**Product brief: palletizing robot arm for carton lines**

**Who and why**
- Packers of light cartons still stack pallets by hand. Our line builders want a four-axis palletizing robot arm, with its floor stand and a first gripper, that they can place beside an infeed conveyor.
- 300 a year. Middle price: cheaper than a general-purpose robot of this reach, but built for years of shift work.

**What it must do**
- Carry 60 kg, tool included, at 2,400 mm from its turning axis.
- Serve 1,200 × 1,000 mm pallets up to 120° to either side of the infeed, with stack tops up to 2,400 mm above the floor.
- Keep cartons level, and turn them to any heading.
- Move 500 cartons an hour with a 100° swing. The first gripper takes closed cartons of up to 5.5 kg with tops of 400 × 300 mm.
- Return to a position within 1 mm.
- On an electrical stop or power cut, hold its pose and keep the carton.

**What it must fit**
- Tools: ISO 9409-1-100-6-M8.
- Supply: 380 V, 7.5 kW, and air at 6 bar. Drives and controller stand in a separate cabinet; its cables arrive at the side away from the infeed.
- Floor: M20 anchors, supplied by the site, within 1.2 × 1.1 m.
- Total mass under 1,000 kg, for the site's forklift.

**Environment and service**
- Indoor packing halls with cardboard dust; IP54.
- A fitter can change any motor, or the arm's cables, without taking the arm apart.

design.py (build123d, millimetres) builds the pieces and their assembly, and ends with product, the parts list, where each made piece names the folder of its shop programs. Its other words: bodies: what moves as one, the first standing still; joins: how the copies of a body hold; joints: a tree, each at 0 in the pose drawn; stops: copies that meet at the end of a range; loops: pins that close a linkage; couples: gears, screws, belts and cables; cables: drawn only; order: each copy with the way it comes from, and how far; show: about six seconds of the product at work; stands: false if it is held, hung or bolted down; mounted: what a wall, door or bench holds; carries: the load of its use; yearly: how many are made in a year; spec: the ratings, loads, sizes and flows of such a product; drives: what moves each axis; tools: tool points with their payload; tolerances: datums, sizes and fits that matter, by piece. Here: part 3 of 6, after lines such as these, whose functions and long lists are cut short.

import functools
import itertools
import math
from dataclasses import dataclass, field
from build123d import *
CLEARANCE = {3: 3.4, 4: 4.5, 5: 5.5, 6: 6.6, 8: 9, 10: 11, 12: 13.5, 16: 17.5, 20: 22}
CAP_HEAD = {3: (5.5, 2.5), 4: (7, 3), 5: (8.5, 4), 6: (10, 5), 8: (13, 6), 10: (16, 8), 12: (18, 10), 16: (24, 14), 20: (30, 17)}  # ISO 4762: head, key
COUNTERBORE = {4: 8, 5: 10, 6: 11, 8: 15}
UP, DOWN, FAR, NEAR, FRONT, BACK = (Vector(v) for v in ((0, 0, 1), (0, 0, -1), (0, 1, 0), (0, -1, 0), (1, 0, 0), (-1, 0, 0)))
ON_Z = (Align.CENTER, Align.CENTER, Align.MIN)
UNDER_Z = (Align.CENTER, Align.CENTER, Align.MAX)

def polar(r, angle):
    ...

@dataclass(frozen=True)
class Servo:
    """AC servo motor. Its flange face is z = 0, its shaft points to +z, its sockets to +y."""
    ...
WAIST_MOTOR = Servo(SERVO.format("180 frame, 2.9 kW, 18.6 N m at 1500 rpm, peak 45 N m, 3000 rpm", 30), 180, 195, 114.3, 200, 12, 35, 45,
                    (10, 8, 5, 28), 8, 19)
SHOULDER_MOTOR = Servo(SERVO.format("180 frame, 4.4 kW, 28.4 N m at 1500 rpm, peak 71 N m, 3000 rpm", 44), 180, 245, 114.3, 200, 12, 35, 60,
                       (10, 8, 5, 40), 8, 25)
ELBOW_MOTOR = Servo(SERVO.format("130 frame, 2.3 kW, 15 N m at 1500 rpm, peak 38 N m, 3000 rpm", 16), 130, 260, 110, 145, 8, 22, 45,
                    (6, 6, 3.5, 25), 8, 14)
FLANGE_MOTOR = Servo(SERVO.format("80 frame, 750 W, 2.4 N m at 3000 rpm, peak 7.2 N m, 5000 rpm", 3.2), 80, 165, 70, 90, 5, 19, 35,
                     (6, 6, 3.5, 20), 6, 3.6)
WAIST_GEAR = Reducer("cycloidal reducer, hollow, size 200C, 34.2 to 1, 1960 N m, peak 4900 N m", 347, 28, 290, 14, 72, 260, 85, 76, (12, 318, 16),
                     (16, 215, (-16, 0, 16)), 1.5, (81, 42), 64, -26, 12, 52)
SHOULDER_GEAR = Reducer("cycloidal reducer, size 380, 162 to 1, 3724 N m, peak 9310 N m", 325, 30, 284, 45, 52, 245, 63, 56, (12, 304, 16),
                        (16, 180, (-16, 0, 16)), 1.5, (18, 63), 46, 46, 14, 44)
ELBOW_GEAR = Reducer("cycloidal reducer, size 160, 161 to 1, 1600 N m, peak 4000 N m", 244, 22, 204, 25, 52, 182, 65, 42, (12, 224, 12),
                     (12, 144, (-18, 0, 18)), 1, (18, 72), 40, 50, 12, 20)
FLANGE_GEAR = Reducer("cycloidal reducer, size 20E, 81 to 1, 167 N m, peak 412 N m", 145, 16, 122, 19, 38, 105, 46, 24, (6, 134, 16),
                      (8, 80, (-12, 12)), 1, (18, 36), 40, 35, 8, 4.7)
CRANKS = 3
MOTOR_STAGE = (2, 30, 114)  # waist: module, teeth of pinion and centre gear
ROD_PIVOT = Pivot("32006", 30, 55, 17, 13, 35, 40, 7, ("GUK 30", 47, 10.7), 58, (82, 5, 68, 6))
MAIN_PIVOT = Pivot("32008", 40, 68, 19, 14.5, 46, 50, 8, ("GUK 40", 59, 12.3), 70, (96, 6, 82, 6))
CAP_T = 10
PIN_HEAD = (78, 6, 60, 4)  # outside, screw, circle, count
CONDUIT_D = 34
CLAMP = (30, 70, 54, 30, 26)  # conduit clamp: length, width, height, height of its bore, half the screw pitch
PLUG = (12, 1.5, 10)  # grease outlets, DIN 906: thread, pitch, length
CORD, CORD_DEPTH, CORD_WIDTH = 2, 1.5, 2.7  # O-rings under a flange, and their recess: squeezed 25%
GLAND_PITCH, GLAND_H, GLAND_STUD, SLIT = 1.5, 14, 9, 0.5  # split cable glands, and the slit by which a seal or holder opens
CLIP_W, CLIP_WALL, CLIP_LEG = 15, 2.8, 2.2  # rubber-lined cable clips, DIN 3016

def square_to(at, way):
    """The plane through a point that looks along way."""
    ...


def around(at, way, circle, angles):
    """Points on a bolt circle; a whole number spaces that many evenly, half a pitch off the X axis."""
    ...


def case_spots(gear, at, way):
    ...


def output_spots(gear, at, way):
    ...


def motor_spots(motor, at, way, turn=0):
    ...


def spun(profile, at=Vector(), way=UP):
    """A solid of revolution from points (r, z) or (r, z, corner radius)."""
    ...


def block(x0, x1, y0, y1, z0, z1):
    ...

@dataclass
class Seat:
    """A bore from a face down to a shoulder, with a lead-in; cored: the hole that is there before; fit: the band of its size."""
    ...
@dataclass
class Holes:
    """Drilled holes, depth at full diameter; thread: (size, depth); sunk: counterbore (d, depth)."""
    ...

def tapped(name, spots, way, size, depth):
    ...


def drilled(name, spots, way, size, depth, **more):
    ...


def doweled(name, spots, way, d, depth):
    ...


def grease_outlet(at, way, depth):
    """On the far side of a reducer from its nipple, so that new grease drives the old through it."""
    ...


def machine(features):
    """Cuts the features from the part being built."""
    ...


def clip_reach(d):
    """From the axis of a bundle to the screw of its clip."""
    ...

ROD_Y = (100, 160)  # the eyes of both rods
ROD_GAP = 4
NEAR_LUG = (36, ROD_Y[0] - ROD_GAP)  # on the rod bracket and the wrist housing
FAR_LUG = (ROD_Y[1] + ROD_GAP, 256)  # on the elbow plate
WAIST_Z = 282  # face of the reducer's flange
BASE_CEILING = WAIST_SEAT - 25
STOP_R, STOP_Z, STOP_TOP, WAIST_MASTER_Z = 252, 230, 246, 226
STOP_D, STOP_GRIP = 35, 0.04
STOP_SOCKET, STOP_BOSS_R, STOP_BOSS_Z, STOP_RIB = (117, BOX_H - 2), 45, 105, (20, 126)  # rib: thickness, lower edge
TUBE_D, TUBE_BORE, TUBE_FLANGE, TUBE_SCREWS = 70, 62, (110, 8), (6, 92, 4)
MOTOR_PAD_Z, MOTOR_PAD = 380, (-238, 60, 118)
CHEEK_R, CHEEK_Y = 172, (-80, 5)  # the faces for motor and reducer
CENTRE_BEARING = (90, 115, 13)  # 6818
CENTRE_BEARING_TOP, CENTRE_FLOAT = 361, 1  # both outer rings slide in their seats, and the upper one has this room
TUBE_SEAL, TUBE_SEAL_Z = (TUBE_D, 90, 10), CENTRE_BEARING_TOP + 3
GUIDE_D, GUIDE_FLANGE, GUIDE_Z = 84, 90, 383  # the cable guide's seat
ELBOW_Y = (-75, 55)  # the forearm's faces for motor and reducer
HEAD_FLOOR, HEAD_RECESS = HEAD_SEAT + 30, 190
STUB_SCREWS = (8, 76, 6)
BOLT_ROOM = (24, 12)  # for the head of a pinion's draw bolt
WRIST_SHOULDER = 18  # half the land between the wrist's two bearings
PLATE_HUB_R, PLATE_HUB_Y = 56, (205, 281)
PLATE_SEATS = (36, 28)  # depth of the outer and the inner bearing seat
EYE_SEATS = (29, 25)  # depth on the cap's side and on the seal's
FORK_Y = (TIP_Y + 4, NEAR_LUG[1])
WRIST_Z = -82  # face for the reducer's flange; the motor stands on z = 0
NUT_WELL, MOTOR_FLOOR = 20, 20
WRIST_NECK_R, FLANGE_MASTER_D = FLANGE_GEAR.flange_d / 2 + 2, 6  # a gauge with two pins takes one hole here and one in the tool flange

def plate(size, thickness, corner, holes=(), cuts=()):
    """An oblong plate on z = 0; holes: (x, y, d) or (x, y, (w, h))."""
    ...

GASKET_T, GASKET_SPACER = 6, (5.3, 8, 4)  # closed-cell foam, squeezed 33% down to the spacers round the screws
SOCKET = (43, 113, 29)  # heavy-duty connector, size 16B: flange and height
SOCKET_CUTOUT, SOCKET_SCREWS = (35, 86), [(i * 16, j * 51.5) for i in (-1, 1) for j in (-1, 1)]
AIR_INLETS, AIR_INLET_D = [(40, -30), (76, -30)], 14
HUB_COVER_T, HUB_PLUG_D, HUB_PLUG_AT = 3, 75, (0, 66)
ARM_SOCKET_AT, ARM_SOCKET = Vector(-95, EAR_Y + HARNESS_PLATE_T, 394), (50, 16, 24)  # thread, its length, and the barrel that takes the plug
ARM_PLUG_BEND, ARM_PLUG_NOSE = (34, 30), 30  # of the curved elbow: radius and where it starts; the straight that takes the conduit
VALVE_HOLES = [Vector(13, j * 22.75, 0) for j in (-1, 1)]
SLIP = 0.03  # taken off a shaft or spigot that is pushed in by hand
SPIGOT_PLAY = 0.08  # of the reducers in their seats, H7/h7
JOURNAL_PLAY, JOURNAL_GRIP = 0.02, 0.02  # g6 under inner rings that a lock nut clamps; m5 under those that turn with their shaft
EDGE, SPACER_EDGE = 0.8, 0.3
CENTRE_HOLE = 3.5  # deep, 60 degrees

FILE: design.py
@dataclass
class Round:
    """A piece about Z. steps: (d, from, to), rising in z; bores: the same for its hollows; reliefs: grooves beside threads;
    run_outs: grooves in a bore; leads, radii: the corners (d, z) that have a long chamfer (across, along), or are rounded."""
    steps: list
    bores: tuple = ()
    reliefs: tuple = ()
    holes: tuple = ()
    centre: int = 0  # the end (1 or -1) that has a centre hole
    run_outs: tuple = ()
    leads: dict = field(default_factory=dict)
    radii: dict = field(default_factory=dict)

    def contour(self, steps, sign):
        """Points (r, z) along the steps, with a chamfer on each corner that stands out."""
        points = []
        for k, (d, z0, z1) in enumerate(steps):
            for z, way, other in ((z0, 1, k - 1), (z1, -1, k + 1)):
                joined = 0 <= other < len(steps) and z in steps[other][1:]
                drop = sign * (d - steps[other][0]) / 2 if joined else 9
                edge = min(EDGE, drop / 2, (z1 - z0) / 3) if drop > 0.5 and (d, z) not in self.radii else 0
                across, along = self.leads.get((d, z), (edge, edge))
                points += [(d / 2 - sign * across, z), (d / 2, z + way * along)][::way] if along else [(d / 2, z)]
        return points

    @property
    def ends(self):
        return self.steps[0][1], self.steps[-1][2]

    def hollows(self):
        """The contour of each run of bores; a blind one ends square."""
        runs = []
        for bore in self.bores:
            runs.append(runs.pop() + [bore] if runs and runs[-1][-1][2] == bore[1] else [bore])
        for run in runs:
            points = self.contour(run, -1)
            points = points if run[0][1] == self.ends[0] else [(run[0][0] / 2, run[0][1])] + points[2:]
            yield points if run[-1][2] == self.ends[1] else points[:-2] + [(run[-1][0] / 2, run[-1][2])]


def lathed(piece, *cuts):
    with BuildPart() as part:
        with BuildSketch(Plane.XZ) as section:
            Polygon((0, piece.ends[0]), *piece.contour(piece.steps, 1), (0, piece.ends[1]), align=None)
            for points in piece.hollows():
                Polygon((0, points[0][1]), *points, (0, points[-1][1]), align=None, mode=Mode.SUBTRACT)
            for d, z0, z1 in piece.reliefs:
                with Locations((d / 2, z0)):
                    Rectangle(5, z1 - z0, align=Align.MIN, mode=Mode.SUBTRACT)
            for d, z0, z1 in piece.run_outs:
                with Locations((0, z0)):
                    Rectangle(d / 2, z1 - z0, align=Align.MIN, mode=Mode.SUBTRACT)
            for (d, z), radius in piece.radii.items():
                fillet(section.vertices().sort_by_distance((d / 2, z, 0))[0], radius)
            if piece.centre:
                end = piece.ends[piece.centre > 0]
                Polygon((0, end), (CENTRE_HOLE * math.tan(math.radians(30)), end), (0, end - piece.centre * CENTRE_HOLE), align=None,
                        mode=Mode.SUBTRACT)
        revolve(axis=Axis.Z)
        machine(piece.holes)
        for cut in cuts:
            add(cut, mode=Mode.SUBTRACT)
    return part.part


def sunk_screws(z, size, circle, count, depth=CAP_T):
    return [drilled("screw holes", around(UP * z, UP, circle, count), UP, size, depth + 1, sunk=(COUNTERBORE[size], size + 0.5))]


def flanged_shaft(pivot, head, shank_l, journal_l):
    """Head above z = 0; then the shank under the seal, the journal and the thread for the lock nut."""
    seat = -shank_l - journal_l
    end = seat - pivot.nut[2] - 2
    return Round([(pivot.bore, end, seat + 2), (pivot.bore - JOURNAL_PLAY, seat + 2, -shank_l), (pivot.shank - SLIP, -shank_l, 0),
                  (head[0], 0, CAP_T)], reliefs=[(pivot.bore - 2.4, seat + 1, seat + 4)], holes=sunk_screws(CAP_T, *head[1:]), centre=-1)


def cap(pivot):
    return Round([(pivot.well - 0.15, -4, 0), (pivot.cap[0], 0, CAP_T)], bores=[(pivot.outside - 5, -4, 3)],
                 holes=sunk_screws(CAP_T, *pivot.cap[1:]))


def spacer(pivot, length, collar=0):
    """Between the two cones. It is ground to their measured gap less 0.03, which is their preload; a collar keeps it near the axis on the bench."""
    end, bore = pivot.abutment, pivot.bore + 0.1
    steps = [(end, 0, 4), (collar, 4, length - 4), (end, length - 4, length)] if collar else [(end, 0, length)]
    return Round(steps, bores=[(bore, 0, length)], leads={(d, z): (SPACER_EDGE,) * 2 for d in (end, bore) for z in (0, length)})


ROD_LAND = ROD_Y[1] - ROD_Y[0] - sum(EYE_SEATS)
ROD_SHANK = ROD_GAP + EYE_SEATS[1] - ROD_PIVOT.width  # beyond the lug
PLATE_LAND = PLATE_HUB_Y[1] - PLATE_HUB_Y[0] - sum(PLATE_SEATS)
WRIST_SPAN = WRIST_SHOULDER + MAIN_PIVOT.width
SLEEVE_L = FORK_Y[1] - NUT_WELL + 3 - WRIST_SPAN
STUB_FLANGE = 16
STUB_SHOULDER = PLATE_HUB_Y[0] + PLATE_SEATS[1] - MAIN_PIVOT.width - HEAD_FLOOR
STUB_SEAT = STUB_SHOULDER + 2 * MAIN_PIVOT.width + PLATE_LAND
SHORT_PIN = flanged_shaft(ROD_PIVOT, PIN_HEAD, NEAR_LUG[1] - NEAR_LUG[0] + ROD_SHANK, 2 * ROD_PIVOT.width + ROD_LAND)
LONG_PIN = flanged_shaft(ROD_PIVOT, PIN_HEAD, FAR_LUG[1] - FAR_LUG[0] + ROD_SHANK, 2 * ROD_PIVOT.width + ROD_LAND)
WRIST_SHAFT = flanged_shaft(MAIN_PIVOT, MAIN_PIVOT.cap, FORK_Y[1] - WRIST_SPAN, 2 * WRIST_SPAN + SLEEVE_L)
ELBOW_STUB = Round([(MAIN_PIVOT.shank - SLIP, -6, 0), (MAIN_PIVOT.cap[0], 0, STUB_FLANGE), (MAIN_PIVOT.shank - SLIP, STUB_FLANGE, STUB_SHOULDER),
                    (MAIN_PIVOT.bore - JOURNAL_PLAY, STUB_SHOULDER, STUB_SEAT - 2),
                    (MAIN_PIVOT.bore, STUB_SEAT - 2, STUB_SEAT + MAIN_PIVOT.nut[2] + 2)],
                   reliefs=[(MAIN_PIVOT.bore - 2.4, STUB_SEAT - 4, STUB_SEAT - 1)],
                   holes=[drilled("screw holes", around(Vector(), DOWN, *STUB_SCREWS[1:]), DOWN, STUB_SCREWS[0], STUB_FLANGE + 1)])
ROD_CAP, MAIN_CAP = cap(ROD_PIVOT), cap(MAIN_PIVOT)
WRIST_SLEEVE = Round([(MAIN_PIVOT.shank - SLIP, 0, SLEEVE_L)], bores=[(MAIN_PIVOT.bore + 0.1, 0, SLEEVE_L)])
ROD_SPACER, ELBOW_SPACER = spacer(ROD_PIVOT, ROD_LAND), spacer(MAIN_PIVOT, PLATE_LAND)
WRIST_SPACER = spacer(MAIN_PIVOT, 2 * WRIST_SHOULDER, MAIN_PIVOT.outside - 7)
STOP_L = STOP_TOP - STOP_SOCKET[0]
STOP_PIN = Round([(STOP_D + STOP_GRIP, 0, STOP_L)], holes=[tapped("puller", [UP * STOP_L], UP, 12, 16)])
TUBE_L, TUBE_LEAD = TUBE_SEAL_Z + TUBE_SEAL[2] + 4 - BASE_CEILING, (2.2, 6)  # a lead-in of 20 degrees for the seal, DIN 3760
CABLE_TUBE = Round([(TUBE_FLANGE[0], -TUBE_FLANGE[1], 0), (TUBE_D - SLIP, 0, TUBE_L)], bores=[(TUBE_BORE, -TUBE_FLANGE[1], TUBE_L)],
                   holes=[drilled("screw holes", around(DOWN * TUBE_FLANGE[1], DOWN, *TUBE_SCREWS[1:]), DOWN, TUBE_SCREWS[0], TUBE_FLANGE[1] + 1)],
                   leads={(TUBE_D - SLIP, TUBE_L): TUBE_LEAD})
# The guide turns with the turret. Its throat is narrower than the tube, so the cables lie still on its bell and clear the tube's rim
GUIDE_T, GUIDE_THROAT, GUIDE_GRIP, GUIDE_STEP = 8, 56, 0.07, -3.5
CABLE_GUIDE = Round([(GUIDE_D + GUIDE_GRIP, -GUIDE_T, 0), (GUIDE_FLANGE, 0, GUIDE_T)],
                    bores=[(TUBE_D + 2, -GUIDE_T, GUIDE_STEP), (GUIDE_THROAT, GUIDE_STEP, GUIDE_T)],
                    radii={(GUIDE_THROAT, GUIDE_STEP): 2, (GUIDE_THROAT, GUIDE_T): 9, (GUIDE_FLANGE, GUIDE_T): 5})
TOOL_FLANGE_T, ISO_CIRCLE, ISO_RECESS, ISO_PIN = 22, 100, 63, 8  # ISO 9409-1-100-6-M8
TOOL_FLANGE_D, FLANGE_RIM_Z = 125, 8
FLANGE_OUTLET = Plane((*polar(TOOL_FLANGE_D / 2, 120), FLANGE_RIM_Z), z_dir=(*polar(1, 120), 0))
TOOL_FLANGE = Round([(TOOL_FLANGE_D, -5, TOOL_FLANGE_T)],
                    bores=[(FLANGE_GEAR.out_d, -5, 0), (BOLT_ROOM[0], 0, BOLT_ROOM[1]), (ISO_RECESS, TOOL_FLANGE_T - 6, TOOL_FLANGE_T)], holes=[
    drilled("reducer screws", output_spots(FLANGE_GEAR, UP * TOOL_FLANGE_T, UP), UP, 8, TOOL_FLANGE_T + 1, sunk=(14, 9)),
    tapped("tool screws", around(UP * TOOL_FLANGE_T, UP, ISO_CIRCLE, 6), UP, 8, 14),
    doweled("tool dowel", around(UP * TOOL_FLANGE_T, UP, ISO_CIRCLE, [0]), UP, ISO_PIN, 10),
    grease_outlet(FLANGE_OUTLET.origin, FLANGE_OUTLET.z_dir, PLUG[2] + 6),
    Holes("grease way", [FLANGE_OUTLET.origin], FLANGE_OUTLET.z_dir, 6, (TOOL_FLANGE_D - BOLT_ROOM[0]) / 2 + 2),
    doweled("mastering hole", [Vector(-TOOL_FLANGE_D / 2, 0, FLANGE_RIM_Z)], BACK, FLANGE_MASTER_D, 7)])


def make_short_rod_pin():
    return lathed(SHORT_PIN)


def make_long_rod_pin():
    return lathed(LONG_PIN)


def make_wrist_shaft():
    return lathed(WRIST_SHAFT)


def make_elbow_stub():
    return lathed(ELBOW_STUB)


def make_rod_cap():
    return lathed(ROD_CAP)


def make_pivot_cap():
    return lathed(MAIN_CAP)


def make_stop_pin():
    return lathed(STOP_PIN)


def make_cable_guide():
    return lathed(CABLE_GUIDE)


def make_wrist_sleeve():
    return lathed(WRIST_SLEEVE)


def make_rod_spacer():
    return lathed(ROD_SPACER)


def make_elbow_spacer():
    return lathed(ELBOW_SPACER)


def make_wrist_spacer():
    return lathed(WRIST_SPACER)


def make_cable_tube():
    return lathed(CABLE_TUBE)


def make_tool_flange():
    return lathed(TOOL_FLANGE)


# ---------------------------------------------------------------- gears
BACKLASH = 0.06  # modules, taken off each gear's teeth
HOB_ROOM = 18
KEY_END = 5  # from a key to the end of its shaft; the keyway runs out in a groove there


@dataclass
class Teeth:
    """Involute spur teeth, 20 degrees, from z0 to z1, with a tooth on +X."""
    module: float
    count: int
    z0: float
    z1: float

    @property
    def tip(self):
        return self.module * (self.count + 2)

    @property
    def root(self):
        return self.module * (self.count - 2.5)

    def wheel(self):
        pitch, tip, root = self.module * self.count / 2, self.tip / 2, self.root / 2
        base = pitch * math.cos(math.radians(20))
        involute = lambda r: math.tan(a := math.acos(min(base / r, 1))) - a
        half = lambda r: math.degrees((math.pi / 2 - BACKLASH) / self.count + involute(pitch) - involute(r))
        start, edges = max(base, root), []
        for k in range(self.count):
            at = lambda r, side, k=k: Vector(*polar(r, 360 * k / self.count + side * half(r)), self.z0)
            flanks = [Edge.make_spline([at(start + (tip - start) * f, side) for f in (0, 0.15, 0.5, 1)]) for side in (-1, 1)]
            feet = [Edge.make_line(at(root, side), at(start, side)) for side in (-1, 1) if start > root]
            edges += [*flanks, *feet, Edge.make_line(at(tip, -1), at(tip, 1)), Edge.make_line(at(root, 1), at(root, -1, k + 1))]
        return Solid.extrude(Face(Wire(edges)), UP * (self.z1 - self.z0))

    def gaps(self):
        return Solid.make_cylinder(self.tip / 2 + 1, self.z1 - self.z0, Plane.XY.offset(self.z0)).cut(self.wheel())


@dataclass
class Pinion:
    """An input gear, in its motor's frame: keyed, and drawn against the end of the shaft by a bolt through its middle."""
    motor: Servo
    blank: Round
    teeth: Teeth
    bolt: int  # length

    @property
    def keyway_z(self):
        return self.blank.ends[0], self.motor.shaft_l - KEY_END


def keyway(motor):
    """Width, and the floor's distance from the axis."""
    width, height, sunk, _ = motor.key
    return width, motor.shaft / 2 + height - sunk + 0.3


def pinion_blank(motor, steps):
    """A long way for the bolt is drilled from both ends."""
    (width, floor), tip = keyway(motor), steps[-1][2]
    length, reach = tip - motor.shaft_l, 11 * CLEARANCE[motor.tap]
    holes = [drilled("draw bolt", [UP * tip], UP, motor.tap, min(length + 1, round(reach)))]
    holes += [drilled("draw bolt", [UP * motor.shaft_l], DOWN, motor.tap, round(length - reach) + 1)] * (length > reach)
    return Round(steps, bores=[(motor.shaft, steps[0][1], motor.shaft_l)], holes=holes, centre=int(length > 50),
                 run_outs=[(math.ceil(math.hypot(width, 2 * floor) + 0.5), motor.shaft_l - KEY_END, motor.shaft_l)])


def input_shaft(motor, gear, reach, hub_d, bolt):
    """reach: from the motor's face to the reducer's flange."""
    teeth = Teeth(gear.module, gear.teeth[0], reach + gear.spur_z - 1, reach + gear.spur_z + gear.spur_w + 1)
    hub = motor.shaft_l + 12
    steps = [(hub_d, 9, hub), (teeth.tip, hub, teeth.z0 - HOB_ROOM), (math.floor(teeth.root), teeth.z0 - HOB_ROOM, teeth.z0),
             (teeth.tip, teeth.z0, teeth.z1)]
    return Pinion(motor, pinion_blank(motor, steps), teeth, bolt)


WHEEL_TEETH = Teeth(MOTOR_STAGE[0], MOTOR_STAGE[2], 329, 345)  # heights in the turret
SUN_TEETH = Teeth(WAIST_GEAR.module, WAIST_GEAR.teeth[0], WAIST_Z - WAIST_GEAR.spur_z - WAIST_GEAR.spur_w, WAIST_Z - WAIST_GEAR.spur_z + 2)
CENTRE_BEARING_Z = (SUN_TEETH.z0 - 2 - CENTRE_BEARING[2], CENTRE_BEARING_TOP - CENTRE_BEARING[2])
WHEEL_BORE, WHEEL_SCREWS = 95, (5, 107, 8)
CENTRE_GEAR = Round([(CENTRE_BEARING[0] + JOURNAL_GRIP, CENTRE_BEARING_Z[0], SUN_TEETH.z0 - 2), (97, SUN_TEETH.z0 - 2, SUN_TEETH.z0),
                     (SUN_TEETH.tip, SUN_TEETH.z0, SUN_TEETH.z1), (117, SUN_TEETH.z1, WHEEL_TEETH.z0),
                     (WHEEL_BORE - SLIP, WHEEL_TEETH.z0, CENTRE_BEARING_Z[1]),
                     (CENTRE_BEARING[0] + JOURNAL_GRIP, CENTRE_BEARING_Z[1], CENTRE_BEARING_TOP)],
                     bores=[(WAIST_GEAR.bore, CENTRE_BEARING_Z[0], CENTRE_BEARING_TOP)],
                    holes=[tapped("wheel screws", around(UP * WHEEL_TEETH.z0, UP, *WHEEL_SCREWS[1:]), UP, WHEEL_SCREWS[0], 11)])
CENTRE_WHEEL = Round([(WHEEL_TEETH.tip, WHEEL_TEETH.z0, WHEEL_TEETH.z1)], bores=[(WHEEL_BORE, WHEEL_TEETH.z0, WHEEL_TEETH.z1)],
                     holes=[*sunk_screws(WHEEL_TEETH.z1, *WHEEL_SCREWS, depth=16),
                            drilled("grease passages", around(UP * WHEEL_TEETH.z1, UP, 170, 4), UP, 8, 17, first=True)])

WAIST_TEETH = Teeth(*MOTOR_STAGE[:2], MOTOR_PAD_Z - WHEEL_TEETH.z1 - 1, MOTOR_PAD_Z - WHEEL_TEETH.z0 + 1)
WAIST_PINION = Pinion(WAIST_MOTOR, pinion_blank(WAIST_MOTOR, [(54, 9, WAIST_TEETH.z0), (WAIST_TEETH.tip, WAIST_TEETH.z0, WAIST_TEETH.z1)]),
                      WAIST_TEETH, 20)
SHOULDER_PINION = input_shaft(SHOULDER_MOTOR, SHOULDER_GEAR, CHEEK_Y[1] - CHEEK_Y[0], 54, 100)
ELBOW_PINION = input_shaft(ELBOW_MOTOR, ELBOW_GEAR, ELBOW_Y[1] - ELBOW_Y[0], 38, 160)
FLANGE_PINION = input_shaft(FLANGE_MOTOR, FLANGE_GEAR, -WRIST_Z, 36, 100)


def pinion_part(pinion):
    width, floor = keyway(pinion.motor)
    return lathed(pinion.blank, pinion.teeth.gaps(), block(0, floor, -width / 2, width / 2, *pinion.keyway_z))


def make_waist_pinion():
    return pinion_part(WAIST_PINION)


def make_shoulder_pinion():
    return pinion_part(SHOULDER_PINION)


def make_elbow_pinion():
    return pinion_part(ELBOW_PINION)


def make_flange_pinion():
    return pinion_part(FLANGE_PINION)


def make_centre_gear():
    return lathed(CENTRE_GEAR, SUN_TEETH.gaps())


def make_centre_wheel():
    return lathed(CENTRE_WHEEL, WHEEL_TEETH.gaps())


# ---------------------------------------------------------------- gripper
GRIPPER, GRIPPER_T, GRIPPER_GAP, GRIPPER_FRONT_T = (160, 290), 10, 75, 8
GRIPPER_FRONT_X = (GRIPPER[0] - GRIPPER_FRONT_T) / 2
FRONT_SCREWS_Y = (-120, 0, 120)
POSTS = [(-68, j * 80) for j in (-1, 1)]
CUPS = [(i * 58, j * 117) for i in (-1, 1) for j in (-1, 1)]
EJECTOR, EJECTORS, EJECTOR_SCREWS = (70, 84, 48), [(5, j * 100) for j in (-1, 1)], [(i * 25, 0) for i in (-1, 1)]
EJECTOR_CUPS = [Vector(i * 24, -24, EJECTOR[2] - 6) for i in (-1, 1)]  # its ports
EJECTOR_AIR, EJECTOR_SIGNAL = Vector(0, -6, EJECTOR[2] - 2), Vector(-12, -6, EJECTOR[2] - 6)
EJECTOR_LINKS = [Vector(i * 20, -EJECTOR[1] / 2 - 8, 17) for i in (-1, 1)]  # air and signal go on to the next one
STEM_L, G_EIGHTH = 36, (9.73, 0.907)
FRONT_SCREWS = [(GRIPPER_FRONT_X, y) for y in FRONT_SCREWS_Y]
EJECTOR_SPOTS = [(x + u, y + v) for x, y in EJECTORS for u, v in EJECTOR_SCREWS]
HOSE_AT = Vector(EJECTORS[0][0], EJECTORS[0][1] - EJECTOR_AIR.Y)
HOSE_THREAD, HOSE_LEADS = 20, [(-3, 8), (4, 5)]  # the gland that grips hose and switch lead; their places and diameters
COIL_R, COIL_Z, COIL_PITCH, COIL_TURNS = 28, 50, 14, 2.5  # both end in a spiral, which gives the length for a full turn each way
KEY_HOLE = 14  # under each flange screw, so that the gripper comes off whole


def through_gripper(name, spots, size):
    return drilled(name, [Vector(x, y, GRIPPER_T) for x, y in spots], UP, size, GRIPPER_T + 1)


GRIPPER_TOP_CUTS = [Seat("centring recess", UP * GRIPPER_T, UP, ISO_RECESS, 5, lead=0.5),
                    Holes("hose gland", [HOSE_AT + UP * GRIPPER_T], UP, HOSE_THREAD - GLAND_PITCH, GRIPPER_T + 4,
                          thread=(HOSE_THREAD, GRIPPER_T + 3), pitch=GLAND_PITCH),
                    through_gripper("front plate screws", FRONT_SCREWS, 4), through_gripper("post screws", POSTS, 6),
                    drilled("flange screws", around(UP * GRIPPER_T, UP, ISO_CIRCLE, 6), UP, 8, GRIPPER_T + 1),
                    doweled("dowel", around(UP * GRIPPER_T, UP, ISO_CIRCLE, [0]), UP, ISO_PIN, GRIPPER_T + 1)]
GRIPPER_BOTTOM_CUTS = [through_gripper("front plate and ejector screws", FRONT_SCREWS + EJECTOR_SPOTS, 4), through_gripper("post screws", POSTS, 6),
                       through_gripper("cup stems", CUPS, 10)]
GRIPPER_FRONT_TAPS = [tapped("edge screws", [Vector(y, side * GRIPPER_GAP / 2, GRIPPER_FRONT_T / 2) for y in FRONT_SCREWS_Y], FAR * side, 4, 12)
                      for side in (-1, 1)]
CENTRING_RING = Round([(ISO_RECESS - SLIP, 0, 10.5)], bores=[(50, 0, 10.5)])
GRIPPER_POST = Round([(18, 0, GRIPPER_GAP)], centre=1, holes=[tapped("screw", [Vector()], DOWN, 6, 14),
        tapped("screw", [UP * GRIPPER_GAP], UP, 6, 14)])
CUP_STEM = Round([(15, -STEM_L, -STEM_L + 15), (10, -STEM_L + 15, -5), (15, -5, 0), (10, 0, 24)], reliefs=[(7.7, 0, 3)], centre=1, holes=[
    Holes("cup", [DOWN * STEM_L], DOWN, 8.8, 12, thread=(G_EIGHTH[0], 9), pitch=G_EIGHTH[1]), Holes("air way", [DOWN * STEM_L], DOWN, 4.2, 31),
    Holes("fitting", [UP * 24], UP, 4.2, 31, thread=(5, 7))])


def make_gripper_top_plate():
    return plate(GRIPPER, GRIPPER_T, 3, cuts=GRIPPER_TOP_CUTS)


def make_gripper_bottom_plate():
    return plate(GRIPPER, GRIPPER_T, 3, [(p.X, p.Y, KEY_HOLE) for p in around(Vector(), UP, ISO_CIRCLE, 6)], GRIPPER_BOTTOM_CUTS)


def make_gripper_front_plate():
    return plate((GRIPPER[1] - 4, GRIPPER_GAP), GRIPPER_FRONT_T, 1, cuts=GRIPPER_FRONT_TAPS)


def make_centring_ring():
    return lathed(CENTRING_RING)


def make_gripper_post():
    return lathed(GRIPPER_POST)


def make_cup_stem():
    return lathed(CUP_STEM)


# ---------------------------------------------------------------- bought: servo motors
def ring(bore, outside, z0, z1):
    return spun([(bore / 2, z0), (outside / 2, z0), (outside / 2, z1), (bore / 2, z1)])


def one(*solids, less=()):
    """A bought piece: the solids together, less the hollows."""
    with BuildPart() as part:
        for solid in solids:
            add(solid)
        for solid in less:
            add(solid, mode=Mode.SUBTRACT)
    return part.part


def servo_rooms(m):
    """(from, to) along z of front bearing, stator, rear bearing, brake and encoder."""
    bearing, brake, encoder = m.frame // 10, m.frame // 7, m.frame // 9
    rear = -m.length + 4 + encoder + 5 + brake + 2
    return (-6 - bearing, -6), (rear + bearing + 2, -8 - bearing), (rear, rear + bearing), (rear - 2 - brake, rear - 2), (-m.length + 4,
            -m.length + 4 + encoder)


def servo_sockets(m):
    """Where the power and the encoder lead leave."""
    rooms = servo_rooms(m)
    return Vector(0, m.frame / 2 + m.frame // 6 + 8, rooms[2][1] + m.frame // 10), Vector(0, m.frame * 0.4 + m.frame // 6, sum(rooms[4]) / 2 + 2)


def make_servo_housing(m):
    front, stator, rear, brake, encoder = servo_rooms(m)
    power, signal = servo_sockets(m)
    with BuildPart() as housing:
        with BuildSketch():
            RectangleRounded(m.frame, m.frame, m.frame / 14)
        extrude(amount=brake[0] - 5)
        with BuildSketch(Plane.XY.offset(-m.flange)):
            with PolarLocations(m.circle / 2 + m.frame / 4 - CAP_HEAD[m.screw][0] * 0.7, 4, 45):
                RectangleRounded(m.frame / 2, m.frame / 3.4, m.frame / 8)
        extrude(amount=-m.length, mode=Mode.SUBTRACT)
        with BuildSketch(Plane.XY.offset(brake[0] - 5)):
            RegularPolygon(m.frame * 0.4, 8, major_radius=False, rotation=22.5)
        extrude(amount=-m.length - brake[0] + 5)
        chamfer(housing.faces().sort_by(Axis.Z)[0].edges(), 2)
        with BuildSketch(*[Plane.XY.offset(z) for z in (stator[1] - 4, rear[1], brake[1])]):  # seams between end shields, stator and brake
            Rectangle(m.frame + 2, m.frame + 2)
            RectangleRounded(m.frame - 2, m.frame - 2, m.frame / 14, mode=Mode.SUBTRACT)
        extrude(amount=1.5, mode=Mode.SUBTRACT)
        Cylinder(m.pilot / 2 - SLIP / 2, 4, align=ON_Z)
        for at, d in ((power, m.frame // 5 + 2), (signal, m.frame // 9)):
            add(Solid.make_cylinder(d / 2, at.Y - m.frame / 3, square_to(at, NEAR)))
        for d, (z0, z1) in ((m.shaft + 6, (encoder[1], 4)), (2 * m.shaft + 8, (front[0] - 2, front[1])), (m.frame * 0.8, stator),
                            (2 * m.shaft + 8, (rear[0], rear[1] + 2)), (m.frame * 0.7, brake), (m.frame * 0.6, encoder)):
            add(Solid.make_cylinder(d / 2, z1 - z0, Plane.XY.offset(z0)), mode=Mode.SUBTRACT)
        machine([drilled("flange holes", motor_spots(m, Vector(), UP), UP, m.screw, m.flange + 1)])
    return housing.part


def servo_stack(m):
    z0, z1 = servo_rooms(m)[1]
    return z0 + m.frame // 12, z1 - m.frame // 12


def make_servo_stator(m):
    (z0, z1), (low, high) = servo_rooms(m)[1], servo_stack(m)
    return one(ring(m.frame * 0.55, m.frame * 0.8, low, high), ring(m.frame * 0.58, m.frame * 0.74, z0 + 2, z1 - 2))


def shaft_tap(m):
    return 2.5 * m.tap


def make_servo_rotor(m):
    front, _, rear, _, encoder = servo_rooms(m)
    (width, _, sunk, length), end = m.key, (m.shaft - JOURNAL_PLAY) / 2
    with BuildPart() as rotor:
        add(spun([(0, encoder[0] + 4), (5, encoder[0] + 4), (5, encoder[1] + 1), (m.shaft / 2, encoder[1] + 1), (m.shaft / 2, rear[1]),
                  (m.shaft / 2 + 3, rear[1]), (m.shaft / 2 + 3, front[0]), (m.shaft / 2, front[0]),
                  (m.shaft / 2, 6), (end, 6), (end, m.shaft_l - 1), (m.shaft / 2 - 1, m.shaft_l), (m.tap / 2, m.shaft_l),
                  (m.tap / 2, m.shaft_l - shaft_tap(m)), (0, m.shaft_l - shaft_tap(m))]))
        add(ring(m.shaft, m.frame * 0.55 - 1.5, *servo_stack(m)))
        with BuildSketch(Plane.YZ.offset(m.shaft / 2 - sunk)):
            with Locations((0, m.shaft_l - KEY_END - length / 2)):
                SlotOverall(length, width, rotation=90)
        extrude(amount=sunk + 1, mode=Mode.SUBTRACT)
    return rotor.part


def make_servo_bearing(m):
    width = m.frame // 10
    return one(ring(m.shaft + 0.06, 2 * m.shaft + 8, 0.05, width - 0.05), less=[ring(m.shaft + 9, 2 * m.shaft, z, z + 2) for z in (-1, width - 1)])


def make_servo_brake(m):
    z0, z1 = servo_rooms(m)[3]
    return one(ring(m.shaft + 1, m.frame * 0.7, z0, z1), less=[ring(m.shaft + 12, m.frame, z + (z1 - z0) * 0.15, z + (z1 - z0) * 0.2)
            for z in (z0, z0 + 3)])


def make_servo_encoder(m):
    z0, z1 = servo_rooms(m)[4]
    return one(ring(11, m.frame * 0.5, z0 + 3, z1))


def make_key(m):
    width, height, _, length = m.key
    with BuildPart() as key:
        with BuildSketch():
            SlotOverall(length, width)
        extrude(amount=height)
    return key.part


# ---------------------------------------------------------------- bought: cycloidal reducers, whose pins and lobes are drawn plain
def reducer_sizes(g):
    """Radii of carrier, bearing and pin ring; heights of the hold flange, the two discs' ends and the seal; the cranks' sizes."""
    out, wall = g.out_d / 2, (g.case_d - g.out_d) / 2
    low, seal = 2 - g.spigot_l, g.case_l - 7
    span = (min(seal, g.spur_z - 2) if g.spur_z > 0 else seal) - low
    return (round(0.93 * out), out + round(0.45 * wall), out + round(0.25 * wall)), (low, low + round(0.27 * span), low + round(0.7 * span),
            seal), round(0.2 * span), (round(0.24 * out), round(0.32 * out), round(out / 80, 1))


def oring_sizes(g):
    """Bore, cord and height of the ring in the case's spigot."""
    cord = 3 if g.case_d > 250 else 2
    return round(g.case_d - 1.6 * cord), cord, -7


def crank_spots(g, z=0):
    return around(UP * z, UP, 2 * g.crank_r, [360 * k / CRANKS for k in range(CRANKS)])


def posts(g, z0, z1, play=0):
    return [Solid.make_cylinder(0.09 * g.out_d + play, z1 - z0, square_to(p, UP)) for p in around(UP * z0, UP, 0.68 * g.out_d, CRANKS)]


def make_reducer_case(g):
    (_, seat, pins), (low, hold, out, _), width, _ = reducer_sizes(g)
    bore, cord, z = oring_sizes(g)
    r = (g.case_d - SPIGOT_PLAY) / 2
    with BuildPart() as case:
        add(spun([(seat, -g.spigot_l), (r - 1, -g.spigot_l), (r, 1 - g.spigot_l), (r, 0), (g.flange_d / 2, 0), (g.flange_d / 2, g.flange_t),
                  (r, g.flange_t), (r, g.case_l), (seat, g.case_l),
                  (seat, out + 1), (pins, out + 1), (pins, low + width), (seat, low + width)]))
        add(ring(bore, g.case_d + 1, z - 0.68 * cord, z + 0.68 * cord), mode=Mode.SUBTRACT)
        machine([drilled("case screws", case_spots(g, Vector(), DOWN), DOWN, g.case_screws[0], g.flange_t + 1)])
    return case.part


def output_depth(g):
    return 2 * g.out_screws[0]


def make_reducer_carrier(g):
    (hub, _, _), (low, hold, out, _), width, (journal, _, _) = reducer_sizes(g)
    r = (g.out_d - SPIGOT_PLAY) / 2
    with BuildPart() as carrier:
        add(ring(g.bore, 2 * hub, low, hold))
        add(posts(g, hold, out))
        add(spun([(g.bore / 2, out), (hub, out), (hub, out + 1 + width), (r, out + 1 + width), (r, g.out_l - 1), (r - 1, g.out_l),
                  (g.bore / 2, g.out_l)]))
        add([Solid.make_cylinder(journal / 2 + 0.03, (g.out_l if g.spur_z > 0 else out + width + 1) - low, square_to(p, UP))
             for p in crank_spots(g, low)], mode=Mode.SUBTRACT)
        if g.spur_z > 0:
            add([Solid.make_cylinder(g.module * (g.teeth[1] + 2) / 2 + 1.5, g.out_l, square_to(p, UP)) for p in crank_spots(g, g.spur_z - 1)],
                mode=Mode.SUBTRACT)
        else:
            add([ring(0, CENTRE_BEARING[1], low, low + CENTRE_BEARING[2]), ring(0, CENTRE_BEARING[1] - 9, low, low + CENTRE_BEARING[2] + 2)],
                mode=Mode.SUBTRACT)
        add([Solid.make_cylinder(g.out_screws[0] / 2, output_depth(g), square_to(p, DOWN)) for p in output_spots(g, UP * g.out_l, UP)],
            mode=Mode.SUBTRACT)
    return carrier.part


def disc_width(g):
    _, (_, hold, out, _), _, _ = reducer_sizes(g)
    return (out - hold - 0.6) / 2


def make_reducer_disc(g):
    (_, _, pins), _, _, (_, cam, throw) = reducer_sizes(g)
    width = disc_width(g)
    return one(ring(g.bore + 4, 2 * pins - 1, 0, width), less=[*posts(g, 0, width, throw + 0.3),
            *(Solid.make_cylinder(cam / 2 + throw + 0.1, width, square_to(p, UP)) for p in crank_spots(g))])


def make_reducer_crank(g):
    _, (low, hold, out, _), width, (journal, cam, throw) = reducer_sizes(g)
    z0, z1 = min(low, g.spur_z), max(out + width, g.spur_z + g.spur_w)
    cams = [Solid.make_cylinder(cam / 2, disc_width(g), square_to(Vector(side * throw, 0, z), UP))
            for side, z in ((1, hold + 0.2), (-1, out - 0.2 - disc_width(g)))]
    return one(ring(0, journal, z0, z1), *cams, Teeth(g.module, g.teeth[1], g.spur_z, g.spur_z + g.spur_w).wheel())


def make_reducer_bearing(g):
    (hub, seat, _), _, width, _ = reducer_sizes(g)
    return one(ring(2 * hub + 0.06, 2 * seat, 0, width - 0.05),
               less=[ring(1.3 * hub + 0.7 * seat, 0.7 * hub + 1.3 * seat, z, z + 2) for z in (-1, width - 1)])


def make_lip_seal(bore, outside, width):
    r, wall = bore / 2, min(2, (outside - bore) / 6)
    return one(spun([(r, 0.5 * width), (r + wall / 2, 0), (outside / 2, 0), (outside / 2, width), (outside / 2 - wall, width),
                     (outside / 2 - wall, wall), (r + wall * 1.4, wall), (r + wall * 1.4, 0.8 * width), (r + wall / 2, 0.8 * width)]))


def make_reducer_seal(g):
    return make_lip_seal(g.out_d - SPIGOT_PLAY, 2 * reducer_sizes(g)[0][1], 6)


def make_oring(bore, cord=CORD):
    with BuildPart() as oring:
        Torus((bore + cord) / 2, cord / 2)
    return oring.part


# ---------------------------------------------------------------- bought: bearings, fasteners and fittings
def race(p, z):
    """Radius of a taper bearing's outer race, z from the outer ring's back."""
    return p.outside * 0.4 + 0.28 * z


def make_taper_outer_ring(p):
    return one(spun([(race(p, 0), 0), (p.outside / 2 - 1, 0), (p.outside / 2, 1), (p.outside / 2, p.cup_w), (race(p, p.cup_w), p.cup_w)]))


def make_taper_inner_ring(p):
    """With its rollers and cage as one cone"""
    r, rib = p.bore / 2, p.bore / 2 + 4.5
    return one(spun([(r, 0), (rib - 1, 0), (rib - 1, 2), (race(p, 2) - 0.04, 1.5 + 0.5), (race(p, p.cup_w) - 0.04, p.cup_w),
                     (rib + 2, p.cup_w + 1.5), (rib + 2, p.width), (r + 1, p.width), (r, p.width - 1)]))


def make_centre_bearing_ring(outer):
    bore, outside, width = CENTRE_BEARING
    mid = (bore + outside) / 4
    balls = lambda play: Solid.make_torus(mid, 3.5 + play, Plane.XY.offset(width / 2))
    return one(ring(2 * mid + 4, outside - JOURNAL_PLAY, 0, width), less=[balls(0.03)]) if outer else one(ring(bore, 2 * mid - 4, 0, width), balls(0))


def make_lock_nut(p):
    _, outside, width = p.nut
    with BuildPart() as nut:
        add(spun([(p.bore / 2, 0), (outside / 2 - 3.5, 0), (outside / 2, 2.5), (outside / 2, width - 3.5),
                  (outside / 2 - 3, width - 3.5), (outside / 2 - 3, width, 1.5), (p.bore / 2, width)]))
        with PolarLocations(outside / 2, 4):
            Box(4, 5, 3 * width, mode=Mode.SUBTRACT)
    return nut.part


def make_screw(size, length):
    head, key = CAP_HEAD[size]
    with BuildPart() as screw:
        add(spun([(0, -length), (size / 2 - 0.4, -length), (size / 2, 0.4 - length), (size / 2, 0), (head / 2, 0), (head / 2, 0.9 * size),
                  (head / 2 - 0.1 * size, size), (0, size)]))
        with BuildSketch(Plane.XY.offset(size)):
            RegularPolygon(key / 2, 6, major_radius=False)
        extrude(amount=-0.55 * size, mode=Mode.SUBTRACT)
    return screw.part


def hexagon(across, z0, z1):
    return Solid.extrude(Face(Wire.make_polygon([(*polar(across / math.sqrt(3), 60 * k), z0) for k in range(6)])), UP * (z1 - z0))


def make_nut(size, across, height):
    return one(hexagon(across, 0, height), less=[ring(0, size, 0, height)])


def make_dowel(d, length):
    return one(spun([(0, 0), (d / 2 - 0.5, 0), (d / 2, 1.5), (d / 2, length - 1.5), (d / 2 - 0.5, length), (0, length)]))


def make_grease_plug():
    """Its thread tapers 1 in 16, and is drawn straight"""
    size, pitch, length = PLUG
    r, edge = size / 2, 0.6 * pitch
    return one(spun([(0, -length), (r - edge, -length), (r, edge - length), (r, -edge), (r - edge, 0), (0, 0)]), less=[hexagon(r, -length / 2, 0)])


FOOT_WASHER, FOOT_NUT = (21, 37, 3), (20, 30, 18)  # ISO 7089, ISO 4032


def make_foot_washer():
    return one(ring(*FOOT_WASHER[:2], 0, FOOT_WASHER[2]))


TOOTHED_WASHER = (6.4, 11, 0.7)  # DIN 6798 A, pressed flat


def make_toothed_lock_washer():
    bore, outside, thickness = TOOTHED_WASHER
    with BuildPart() as washer:
        add(ring(bore, outside, 0, thickness))
        with PolarLocations(outside / 2, 12):
            Box(2.4, 0.4, 3 * thickness, mode=Mode.SUBTRACT)
    return washer.part


def make_gasket_spacer():
    return one(ring(*GASKET_SPACER[:2], 0, GASKET_SPACER[2]))


def make_cable_clip(d):
    """The bundle runs along Y, the screw stands at +X."""
    with BuildPart() as clip:
        with BuildSketch():
            with Locations((clip_reach(d) / 2, 0)):
                Rectangle(clip_reach(d), CLIP_W)
            with Locations((clip_reach(d), 0)):
                Circle(CLIP_W / 2)
                Circle(CLEARANCE[6] / 2, mode=Mode.SUBTRACT)
        extrude(amount=CLIP_LEG)
        with BuildSketch(Plane.XZ):
            with Locations((0, d / 2 + CLIP_WALL)):
                Circle(d / 2 + CLIP_WALL - 0.1)
                Circle(d / 2, mode=Mode.SUBTRACT)
        extrude(amount=CLIP_W / 2 + 1.2, both=True)
    return clip.part


def make_split_gland(size, leads):
    """It shuts round leads (x, d) that already have their plugs, and grips them."""
    with BuildPart() as gland:
        Cylinder(size / 2, GLAND_STUD, align=UNDER_Z)
        add(hexagon(size + 5, 0, GLAND_H / 2))
        Cylinder(size / 2 + 1, GLAND_H, align=ON_Z)
        for x, d in leads:
            with Locations((x, 0)):
                Cylinder(d / 2, 3 * GLAND_H, mode=Mode.SUBTRACT)
        add(block(leads[0][0], size, -SLIT / 2, SLIT / 2, -GLAND_STUD, GLAND_H), mode=Mode.SUBTRACT)
    return gland.part


def make_air_plug():
    return one(ring(0, 8, -16, 0), ring(0, 10, 0, 8))


def make_stop_pad(d, height, stud):
    return one(ring(0, stud, -stud - 1, 0), spun([(0, 0), (d / 2, 0), (d / 2 - 1, height, 3), (0, height)]))


def make_conduit_clamp(lid=True):
    length, width, height, bore_z, pitch = CLAMP
    with BuildPart() as clamp:
        Box(length, width, 12, align=ON_Z)
        with BuildSketch(Plane.YZ):
            with Locations((0, height / 2)):
                RectangleRounded(CONDUIT_D + 7, height, 12)
        extrude(amount=length / 2, both=True)
        add(Solid.make_cylinder(CONDUIT_D / 2 + 0.5, length, square_to(Vector(-length / 2, 0, bore_z), FRONT)), mode=Mode.SUBTRACT)
        with Locations((0, pitch), (0, -pitch)):
            Cylinder(CLEARANCE[6] / 2, 30, mode=Mode.SUBTRACT)
        if lid:
            add(block(-length, length, 0, width, bore_z, bore_z + SLIT), mode=Mode.SUBTRACT)
    return clamp.part


TEE_L, TEE_LEADS = 22, [(Vector(-3.5, 0, 0), 10), (Vector(6, 0, 0), 7)]  # the branch, and the leads through its seal
END_SEAL, END_LEADS = 8, [((5, 4), 8), ((-2, 9), 6), ((-8, 3), 8), ((-7, -5), 5), ((3, -7), 5)]


def make_conduit_tee():
    top, bore_z = CLAMP[2] + TEE_L, CLAMP[3]
    branch = spun([(0, CLAMP[2] - 5), (13, CLAMP[2] - 5), (13, top - 5), (11, top), (0, top)])
    return one(make_conduit_clamp(lid=False), branch, hexagon(26, CLAMP[2] + 4, top - 7),
               less=[*(Solid.make_cylinder(d / 2, top, square_to(at + UP * bore_z, UP)) for at, d in TEE_LEADS),
                     block(-CLAMP[0], CLAMP[0], -SLIT / 2, SLIT / 2, bore_z, top)])


def make_conduit_end():
    seal = lambda d, y=0, z=0: Solid.make_cylinder(d / 2, END_SEAL, square_to(Vector(CLAMP[0] / 2, z, CLAMP[3] - y), BACK))
    slit = lambda y, z: Pos(CLAMP[0] / 2, 0, CLAMP[3]) * Rot(math.degrees(math.atan2(-y, z)), 0, 0) * block(
        -END_SEAL, 0, math.hypot(y, z), CONDUIT_D / 2, -SLIT / 2, SLIT / 2)
    return one(make_conduit_clamp(), seal(CONDUIT_D + 2), less=[cut for at, d in END_LEADS for cut in (seal(d, *at), slit(*at))])


def make_arm_socket():
    """Its thread points to -Z."""
    d, length, barrel = ARM_SOCKET
    return one(ring(0, d, -length, 0), ring(0, d + 10, 0, 4), ring(0, d - 2, 4, barrel), less=[ring(0, d - 8, barrel - 12, barrel)])


def make_arm_plug():
    """In the socket's frame; its mouth points to +X."""
    (d, _, barrel), (radius, start) = ARM_SOCKET, ARM_PLUG_BEND
    with BuildPart() as plug:
        add(spun([(0, barrel - 11), (d / 2 - 4, barrel - 11), (d / 2 - 4, barrel), (d / 2 - 1, barrel), (d / 2 - 1, 6), (d / 2 + 5, 6),
                  (d / 2 + 5, start, 3), (0, start)]))
        with PolarLocations(d / 2 + 5, 12):
            Box(2, 4, 3 * start, mode=Mode.SUBTRACT)  # grips of the coupling ring
        with BuildSketch(Plane.XY.offset(start)):
            Circle(21)
            Circle(17, mode=Mode.SUBTRACT)
        revolve(axis=Axis((radius, 0, start), FAR), revolution_arc=90)
        add(spun([(15, 0), (23, 0), (23, ARM_PLUG_NOSE - 5), (20, ARM_PLUG_NOSE), (CONDUIT_D / 2 + 0.5, ARM_PLUG_NOSE), (CONDUIT_D / 2 + 0.5, 4),
                  (15, 4)], Vector(radius, 0, start + radius), FRONT))
    return plug.part


def make_hub_plug():
    r = HUB_PLUG_D / 2
    return one(spun([(0, 5), (r + 2, 3), (r + 5, 0), (r, 0), (r, -HUB_COVER_T), (r + 0.5, -HUB_COVER_T), (r - 1, -11), (r - 1.6, -11),
                     (r - 1.6, 1), (0, 3)]))


def make_socket():
    width, length, height = SOCKET
    inside = (SOCKET_CUTOUT[0] - 2, SOCKET_CUTOUT[1] - 2)
    with BuildPart() as socket:
        Box(width, length, 4, align=ON_Z)
        Box(width, SOCKET_CUTOUT[1] + 7, height, align=ON_Z)
        Box(*inside, 14, align=UNDER_Z)
        with Locations(*[(i * (width / 2 + 2), j * 30, height - 8) for i in (-1, 1) for j in (-1, 1)]):
            Box(4, 20, 14)  # latches
        with Locations((0, 0, height)):
            Box(*inside, 12, align=UNDER_Z, mode=Mode.SUBTRACT)
        with Locations(*SOCKET_SCREWS):
            Cylinder(CLEARANCE[4] / 2, 10, mode=Mode.SUBTRACT)
    return socket.part


PLUG_H = 66


def make_plug():
    with BuildPart() as plug:
        Box(SOCKET[0], SOCKET_CUTOUT[1] + 7, PLUG_H, align=ON_Z)
        chamfer(plug.edges().filter_by(Axis.X).group_by(Axis.Z)[-1], 18)
        Box(SOCKET_CUTOUT[0] - 2, SOCKET_CUTOUT[1] - 2, 11, align=UNDER_Z)
        add([hexagon(32, PLUG_H, PLUG_H + 8), ring(0, 30, PLUG_H + 8, PLUG_H + 26)])
    return plug.part


def make_air_inlet():
    return one(hexagon(19, 0, 6), ring(0, 14, 6, 12), ring(0, AIR_INLET_D, -22, 0), less=[ring(0, 8, -22, 12)])


def make_valve():
    """Lies on z = 0 with its spool along Y and its coil toward -Y."""
    return one(block(-17.5, 17.5, -27, 27, 0, 22), block(-14, 14, -83, -27, 0.5, 22), block(14, 42, -76, -54, 1, 21),
               *[Solid.make_cylinder(7, 14, square_to(Vector(side * 17.5, y, 11), FRONT * side)) for side, y in ((1, 0), (-1, 10))],
               less=[Solid.make_cylinder(2.15, 22, square_to(p, UP)) for p in VALVE_HOLES])


def make_ejector():
    width, length, height = EJECTOR
    ports = [(at, DOWN, r) for at, r in (*((at, 6) for at in EJECTOR_CUPS), (EJECTOR_AIR, 7), (EJECTOR_SIGNAL, 4))] + [(at, FAR, 6)
            for at in EJECTOR_LINKS]
    return one(block(-width / 2, width / 2, -length / 2, length / 2, 0, height - 14), block(-16, 16, 12, length / 2, height - 14, height + 8),
               *[Solid.make_cylinder(r, 13, square_to(at, way)) for at, way, r in ports],
               less=[Solid.make_cylinder(2, 12, square_to(Vector(*p), UP)) for p in EJECTOR_SCREWS])


# ---------------------------------------------------------------- bought: catalogue units
GREASE_NIPPLE_D = 6  # thread, major diameter
GREASE_NIPPLE_DEEP = 5.5  # length of the thread
GREASE_NIPPLE_AF = 7  # hexagon, across flats
GREASE_NIPPLE_BODY = 3  # height of the hexagon
GREASE_NIPPLE_ANGLE = 0  # the head's lean from the thread's axis
GREASE_NIPPLE_Z = 3  # height at which the head's axis leaves the thread's
GREASE_NIPPLE_OUT = 0  # along the head's axis to its foot
GREASE_NIPPLE_HEAD = 6.5  # diameter of the head's bead, which the coupler grips


def make_grease_nipple_nipple():
    lean = math.radians(GREASE_NIPPLE_ANGLE)
    along = (math.sin(lean), 0, math.cos(lean))
    with BuildPart() as nipple:
        Cylinder(GREASE_NIPPLE_D / 2, GREASE_NIPPLE_DEEP, align=(Align.CENTER, Align.CENTER, Align.MAX))
        chamfer(nipple.edges().group_by(Axis.Z)[0], 0.6)
        with BuildSketch():
            RegularPolygon(GREASE_NIPPLE_AF / 2, 6, major_radius=False, rotation=30)  # a flat faces +x
        extrude(amount=GREASE_NIPPLE_BODY)
        with BuildSketch(Plane(origin=(0, 0, GREASE_NIPPLE_Z), x_dir=(along[2], 0, -along[0]), z_dir=(0, -1, 0))):  # half the head
            f = GREASE_NIPPLE_OUT
            Polygon((0, 0), (3, 0), (3, f), (2.45, f + 1.4), (2.45, f + 2.8), (GREASE_NIPPLE_HEAD / 2, f + 3.8), (GREASE_NIPPLE_HEAD / 2, f + 4.9),
                    (1.6, f + 7.5), (0, f + 7.5), align=None)
        revolve(axis=Axis((0, 0, GREASE_NIPPLE_Z), along))
        with Locations(Plane(origin=(0, 0, GREASE_NIPPLE_Z), x_dir=(along[2], 0, -along[0]), z_dir=along).offset(GREASE_NIPPLE_OUT + 7.5)):
            Cylinder(1, 1, mode=Mode.SUBTRACT)
            with Locations((0, 0, -0.9)):
                Sphere(0.9)  # the ball that closes it
        with Locations((0, 0, -GREASE_NIPPLE_DEEP)):
            Cylinder(1.25, GREASE_NIPPLE_DEEP + GREASE_NIPPLE_Z, align=(Align.CENTER, Align.CENTER, Align.MIN), mode=Mode.SUBTRACT)
    return nipple.part


HEXAGON_STANDOFF_MALE_M = 3  # both threads, major diameter
HEXAGON_STANDOFF_MALE_PITCH = 0.5  # thread pitch
HEXAGON_STANDOFF_MALE_L = 6  # length of the hexagon, the height that it gives
HEXAGON_STANDOFF_MALE_STUD = 6  # stud length
HEXAGON_STANDOFF_MALE_AF = 5.5  # width across flats
HEXAGON_STANDOFF_MALE_DEPTH = 4.5  # female thread depth


def make_hexagon_standoff_male_standoff():
    up, down = (Align.CENTER, Align.CENTER, Align.MIN), (Align.CENTER, Align.CENTER, Align.MAX)
    with BuildPart() as standoff:
        Cylinder(0.59 * HEXAGON_STANDOFF_MALE_AF, HEXAGON_STANDOFF_MALE_L, align=up)
        chamfer(standoff.edges().filter_by(GeomType.CIRCLE), 0.08 * HEXAGON_STANDOFF_MALE_AF)  # turned ends, which cut the hexagon's corners
        with BuildSketch():
            RegularPolygon(HEXAGON_STANDOFF_MALE_AF / 2, 6, major_radius=False, rotation=30)
        extrude(amount=HEXAGON_STANDOFF_MALE_L, mode=Mode.INTERSECT)
        with Locations((0, 0, HEXAGON_STANDOFF_MALE_L)):
            Cylinder(HEXAGON_STANDOFF_MALE_M / 2, HEXAGON_STANDOFF_MALE_DEPTH, align=down, mode=Mode.SUBTRACT)  # female thread, at its major diameter
        Cylinder(HEXAGON_STANDOFF_MALE_M / 2 - 0.65 * HEXAGON_STANDOFF_MALE_PITCH, 1.5 * HEXAGON_STANDOFF_MALE_PITCH, align=down)  # undercut
        with Locations((0, 0, -1.5 * HEXAGON_STANDOFF_MALE_PITCH)):
            Cylinder(HEXAGON_STANDOFF_MALE_M / 2, HEXAGON_STANDOFF_MALE_STUD - 1.5 * HEXAGON_STANDOFF_MALE_PITCH, align=down)  # stud
        chamfer(standoff.edges().group_by(Axis.Z)[0], 0.6 * HEXAGON_STANDOFF_MALE_PITCH)
    return standoff.part


PUSH_IN_FITTING_TUBE = 6  # tube outside diameter
PUSH_IN_FITTING_D = 5  # thread diameter, major
PUSH_IN_FITTING_PITCH = 0.8  # thread pitch
PUSH_IN_FITTING_LT = 4  # thread length
PUSH_IN_FITTING_HEX = 12  # width across flats
PUSH_IN_FITTING_HEX_H = 4  # height of the hexagon
PUSH_IN_FITTING_BODY = 11.8  # body diameter
PUSH_IN_FITTING_H = 16.5  # height of the body over the seat
PUSH_IN_FITTING_COLLAR = 2.5  # height of the release collar over the body
PUSH_IN_FITTING_INSERT = 17  # depth that the tube goes in, from the collar's top
PUSH_IN_FITTING_ORIFICE = 2.5  # narrowest bore


def make_push_in_fitting_body():
    up, down = (Align.CENTER, Align.CENTER, Align.MIN), (Align.CENTER, Align.CENTER, Align.MAX)
    with BuildPart() as body:
        Cylinder(PUSH_IN_FITTING_BODY / 2, PUSH_IN_FITTING_H, align=up)
        chamfer(body.faces().sort_by(Axis.Z)[-1].edges(), 0.6)
        with BuildSketch():
            RegularPolygon(PUSH_IN_FITTING_HEX / 2, 6, major_radius=False)
        extrude(amount=PUSH_IN_FITTING_HEX_H)
        Cylinder(PUSH_IN_FITTING_D / 2, PUSH_IN_FITTING_LT, align=down)
        chamfer(body.faces().sort_by(Axis.Z)[0].edges(), PUSH_IN_FITTING_PITCH * 0.6)
        Cylinder(PUSH_IN_FITTING_ORIFICE / 2, 2 * PUSH_IN_FITTING_H + 2 * PUSH_IN_FITTING_LT, mode=Mode.SUBTRACT)
        with Locations((0, 0, PUSH_IN_FITTING_H)):
            Cylinder(PUSH_IN_FITTING_TUBE / 2 + 0.1, PUSH_IN_FITTING_INSERT - PUSH_IN_FITTING_COLLAR, align=down,
                     mode=Mode.SUBTRACT)  # the tube stops here
            Cylinder(PUSH_IN_FITTING_TUBE / 2 + 1, 6, align=down, mode=Mode.SUBTRACT)  # room for the collar's sleeve
    return body.part


def make_push_in_fitting_collar():
    up = (Align.CENTER, Align.CENTER, Align.MIN)
    with BuildPart() as collar:
        with Locations((0, 0, PUSH_IN_FITTING_H - 4.5)):
            Cylinder(PUSH_IN_FITTING_TUBE / 2 + 0.95, 4.5 + PUSH_IN_FITTING_COLLAR, align=up)
        with Locations((0, 0, PUSH_IN_FITTING_H + 1.1)):
            Cylinder(PUSH_IN_FITTING_TUBE / 2 + 2, PUSH_IN_FITTING_COLLAR - 1.1, align=up)
        chamfer(collar.faces().sort_by(Axis.Z)[-1].edges(), 0.3)
        with Locations((0, 0, PUSH_IN_FITTING_H)):
            Cylinder(PUSH_IN_FITTING_TUBE / 2 + 0.1, 20, mode=Mode.SUBTRACT)
    return collar.part


BELLOWS_D = 50  # lip diameter, free
BELLOWS_H = 37  # height of the rubber
BELLOWS_NECK = 8  # height of the neck
BELLOWS_WALL = 2.8  # wall thickness at the neck
BELLOWS_POST = 11  # diameter of the spigot that holds the cup
BELLOWS_FOLDS = 1  # full folds above the lip: 1 is sold as 1.5 folds, 2 as 2.5
BELLOWS_FOLD = 46  # diameter of the folds
BELLOWS_DT = 9.73  # thread diameter, major
BELLOWS_PITCH = 0.907  # thread pitch
BELLOWS_LT = 7.5  # thread length
BELLOWS_HEX = 17  # width across flats
BELLOWS_HEX_H = 5  # height of the hexagon
BELLOWS_BORE = 4  # suction bore


def make_vacuum_bellows_cup_fitting():
    up, down = (Align.CENTER, Align.CENTER, Align.MIN), (Align.CENTER, Align.CENTER, Align.MAX)
    with BuildPart() as fitting:
        with BuildSketch():
            RegularPolygon(BELLOWS_HEX / 2, 6, major_radius=False)
        extrude(amount=-BELLOWS_HEX_H)
        Cylinder(BELLOWS_DT / 2, BELLOWS_LT, align=up)
        chamfer(fitting.faces().sort_by(Axis.Z)[-1].edges(), BELLOWS_PITCH * 0.6)
        Cylinder(BELLOWS_POST / 2, BELLOWS_HEX_H + BELLOWS_NECK, align=down)  # the spigot in the cup's neck
        Cylinder(BELLOWS_BORE / 2, 100, mode=Mode.SUBTRACT)
    return fitting.part
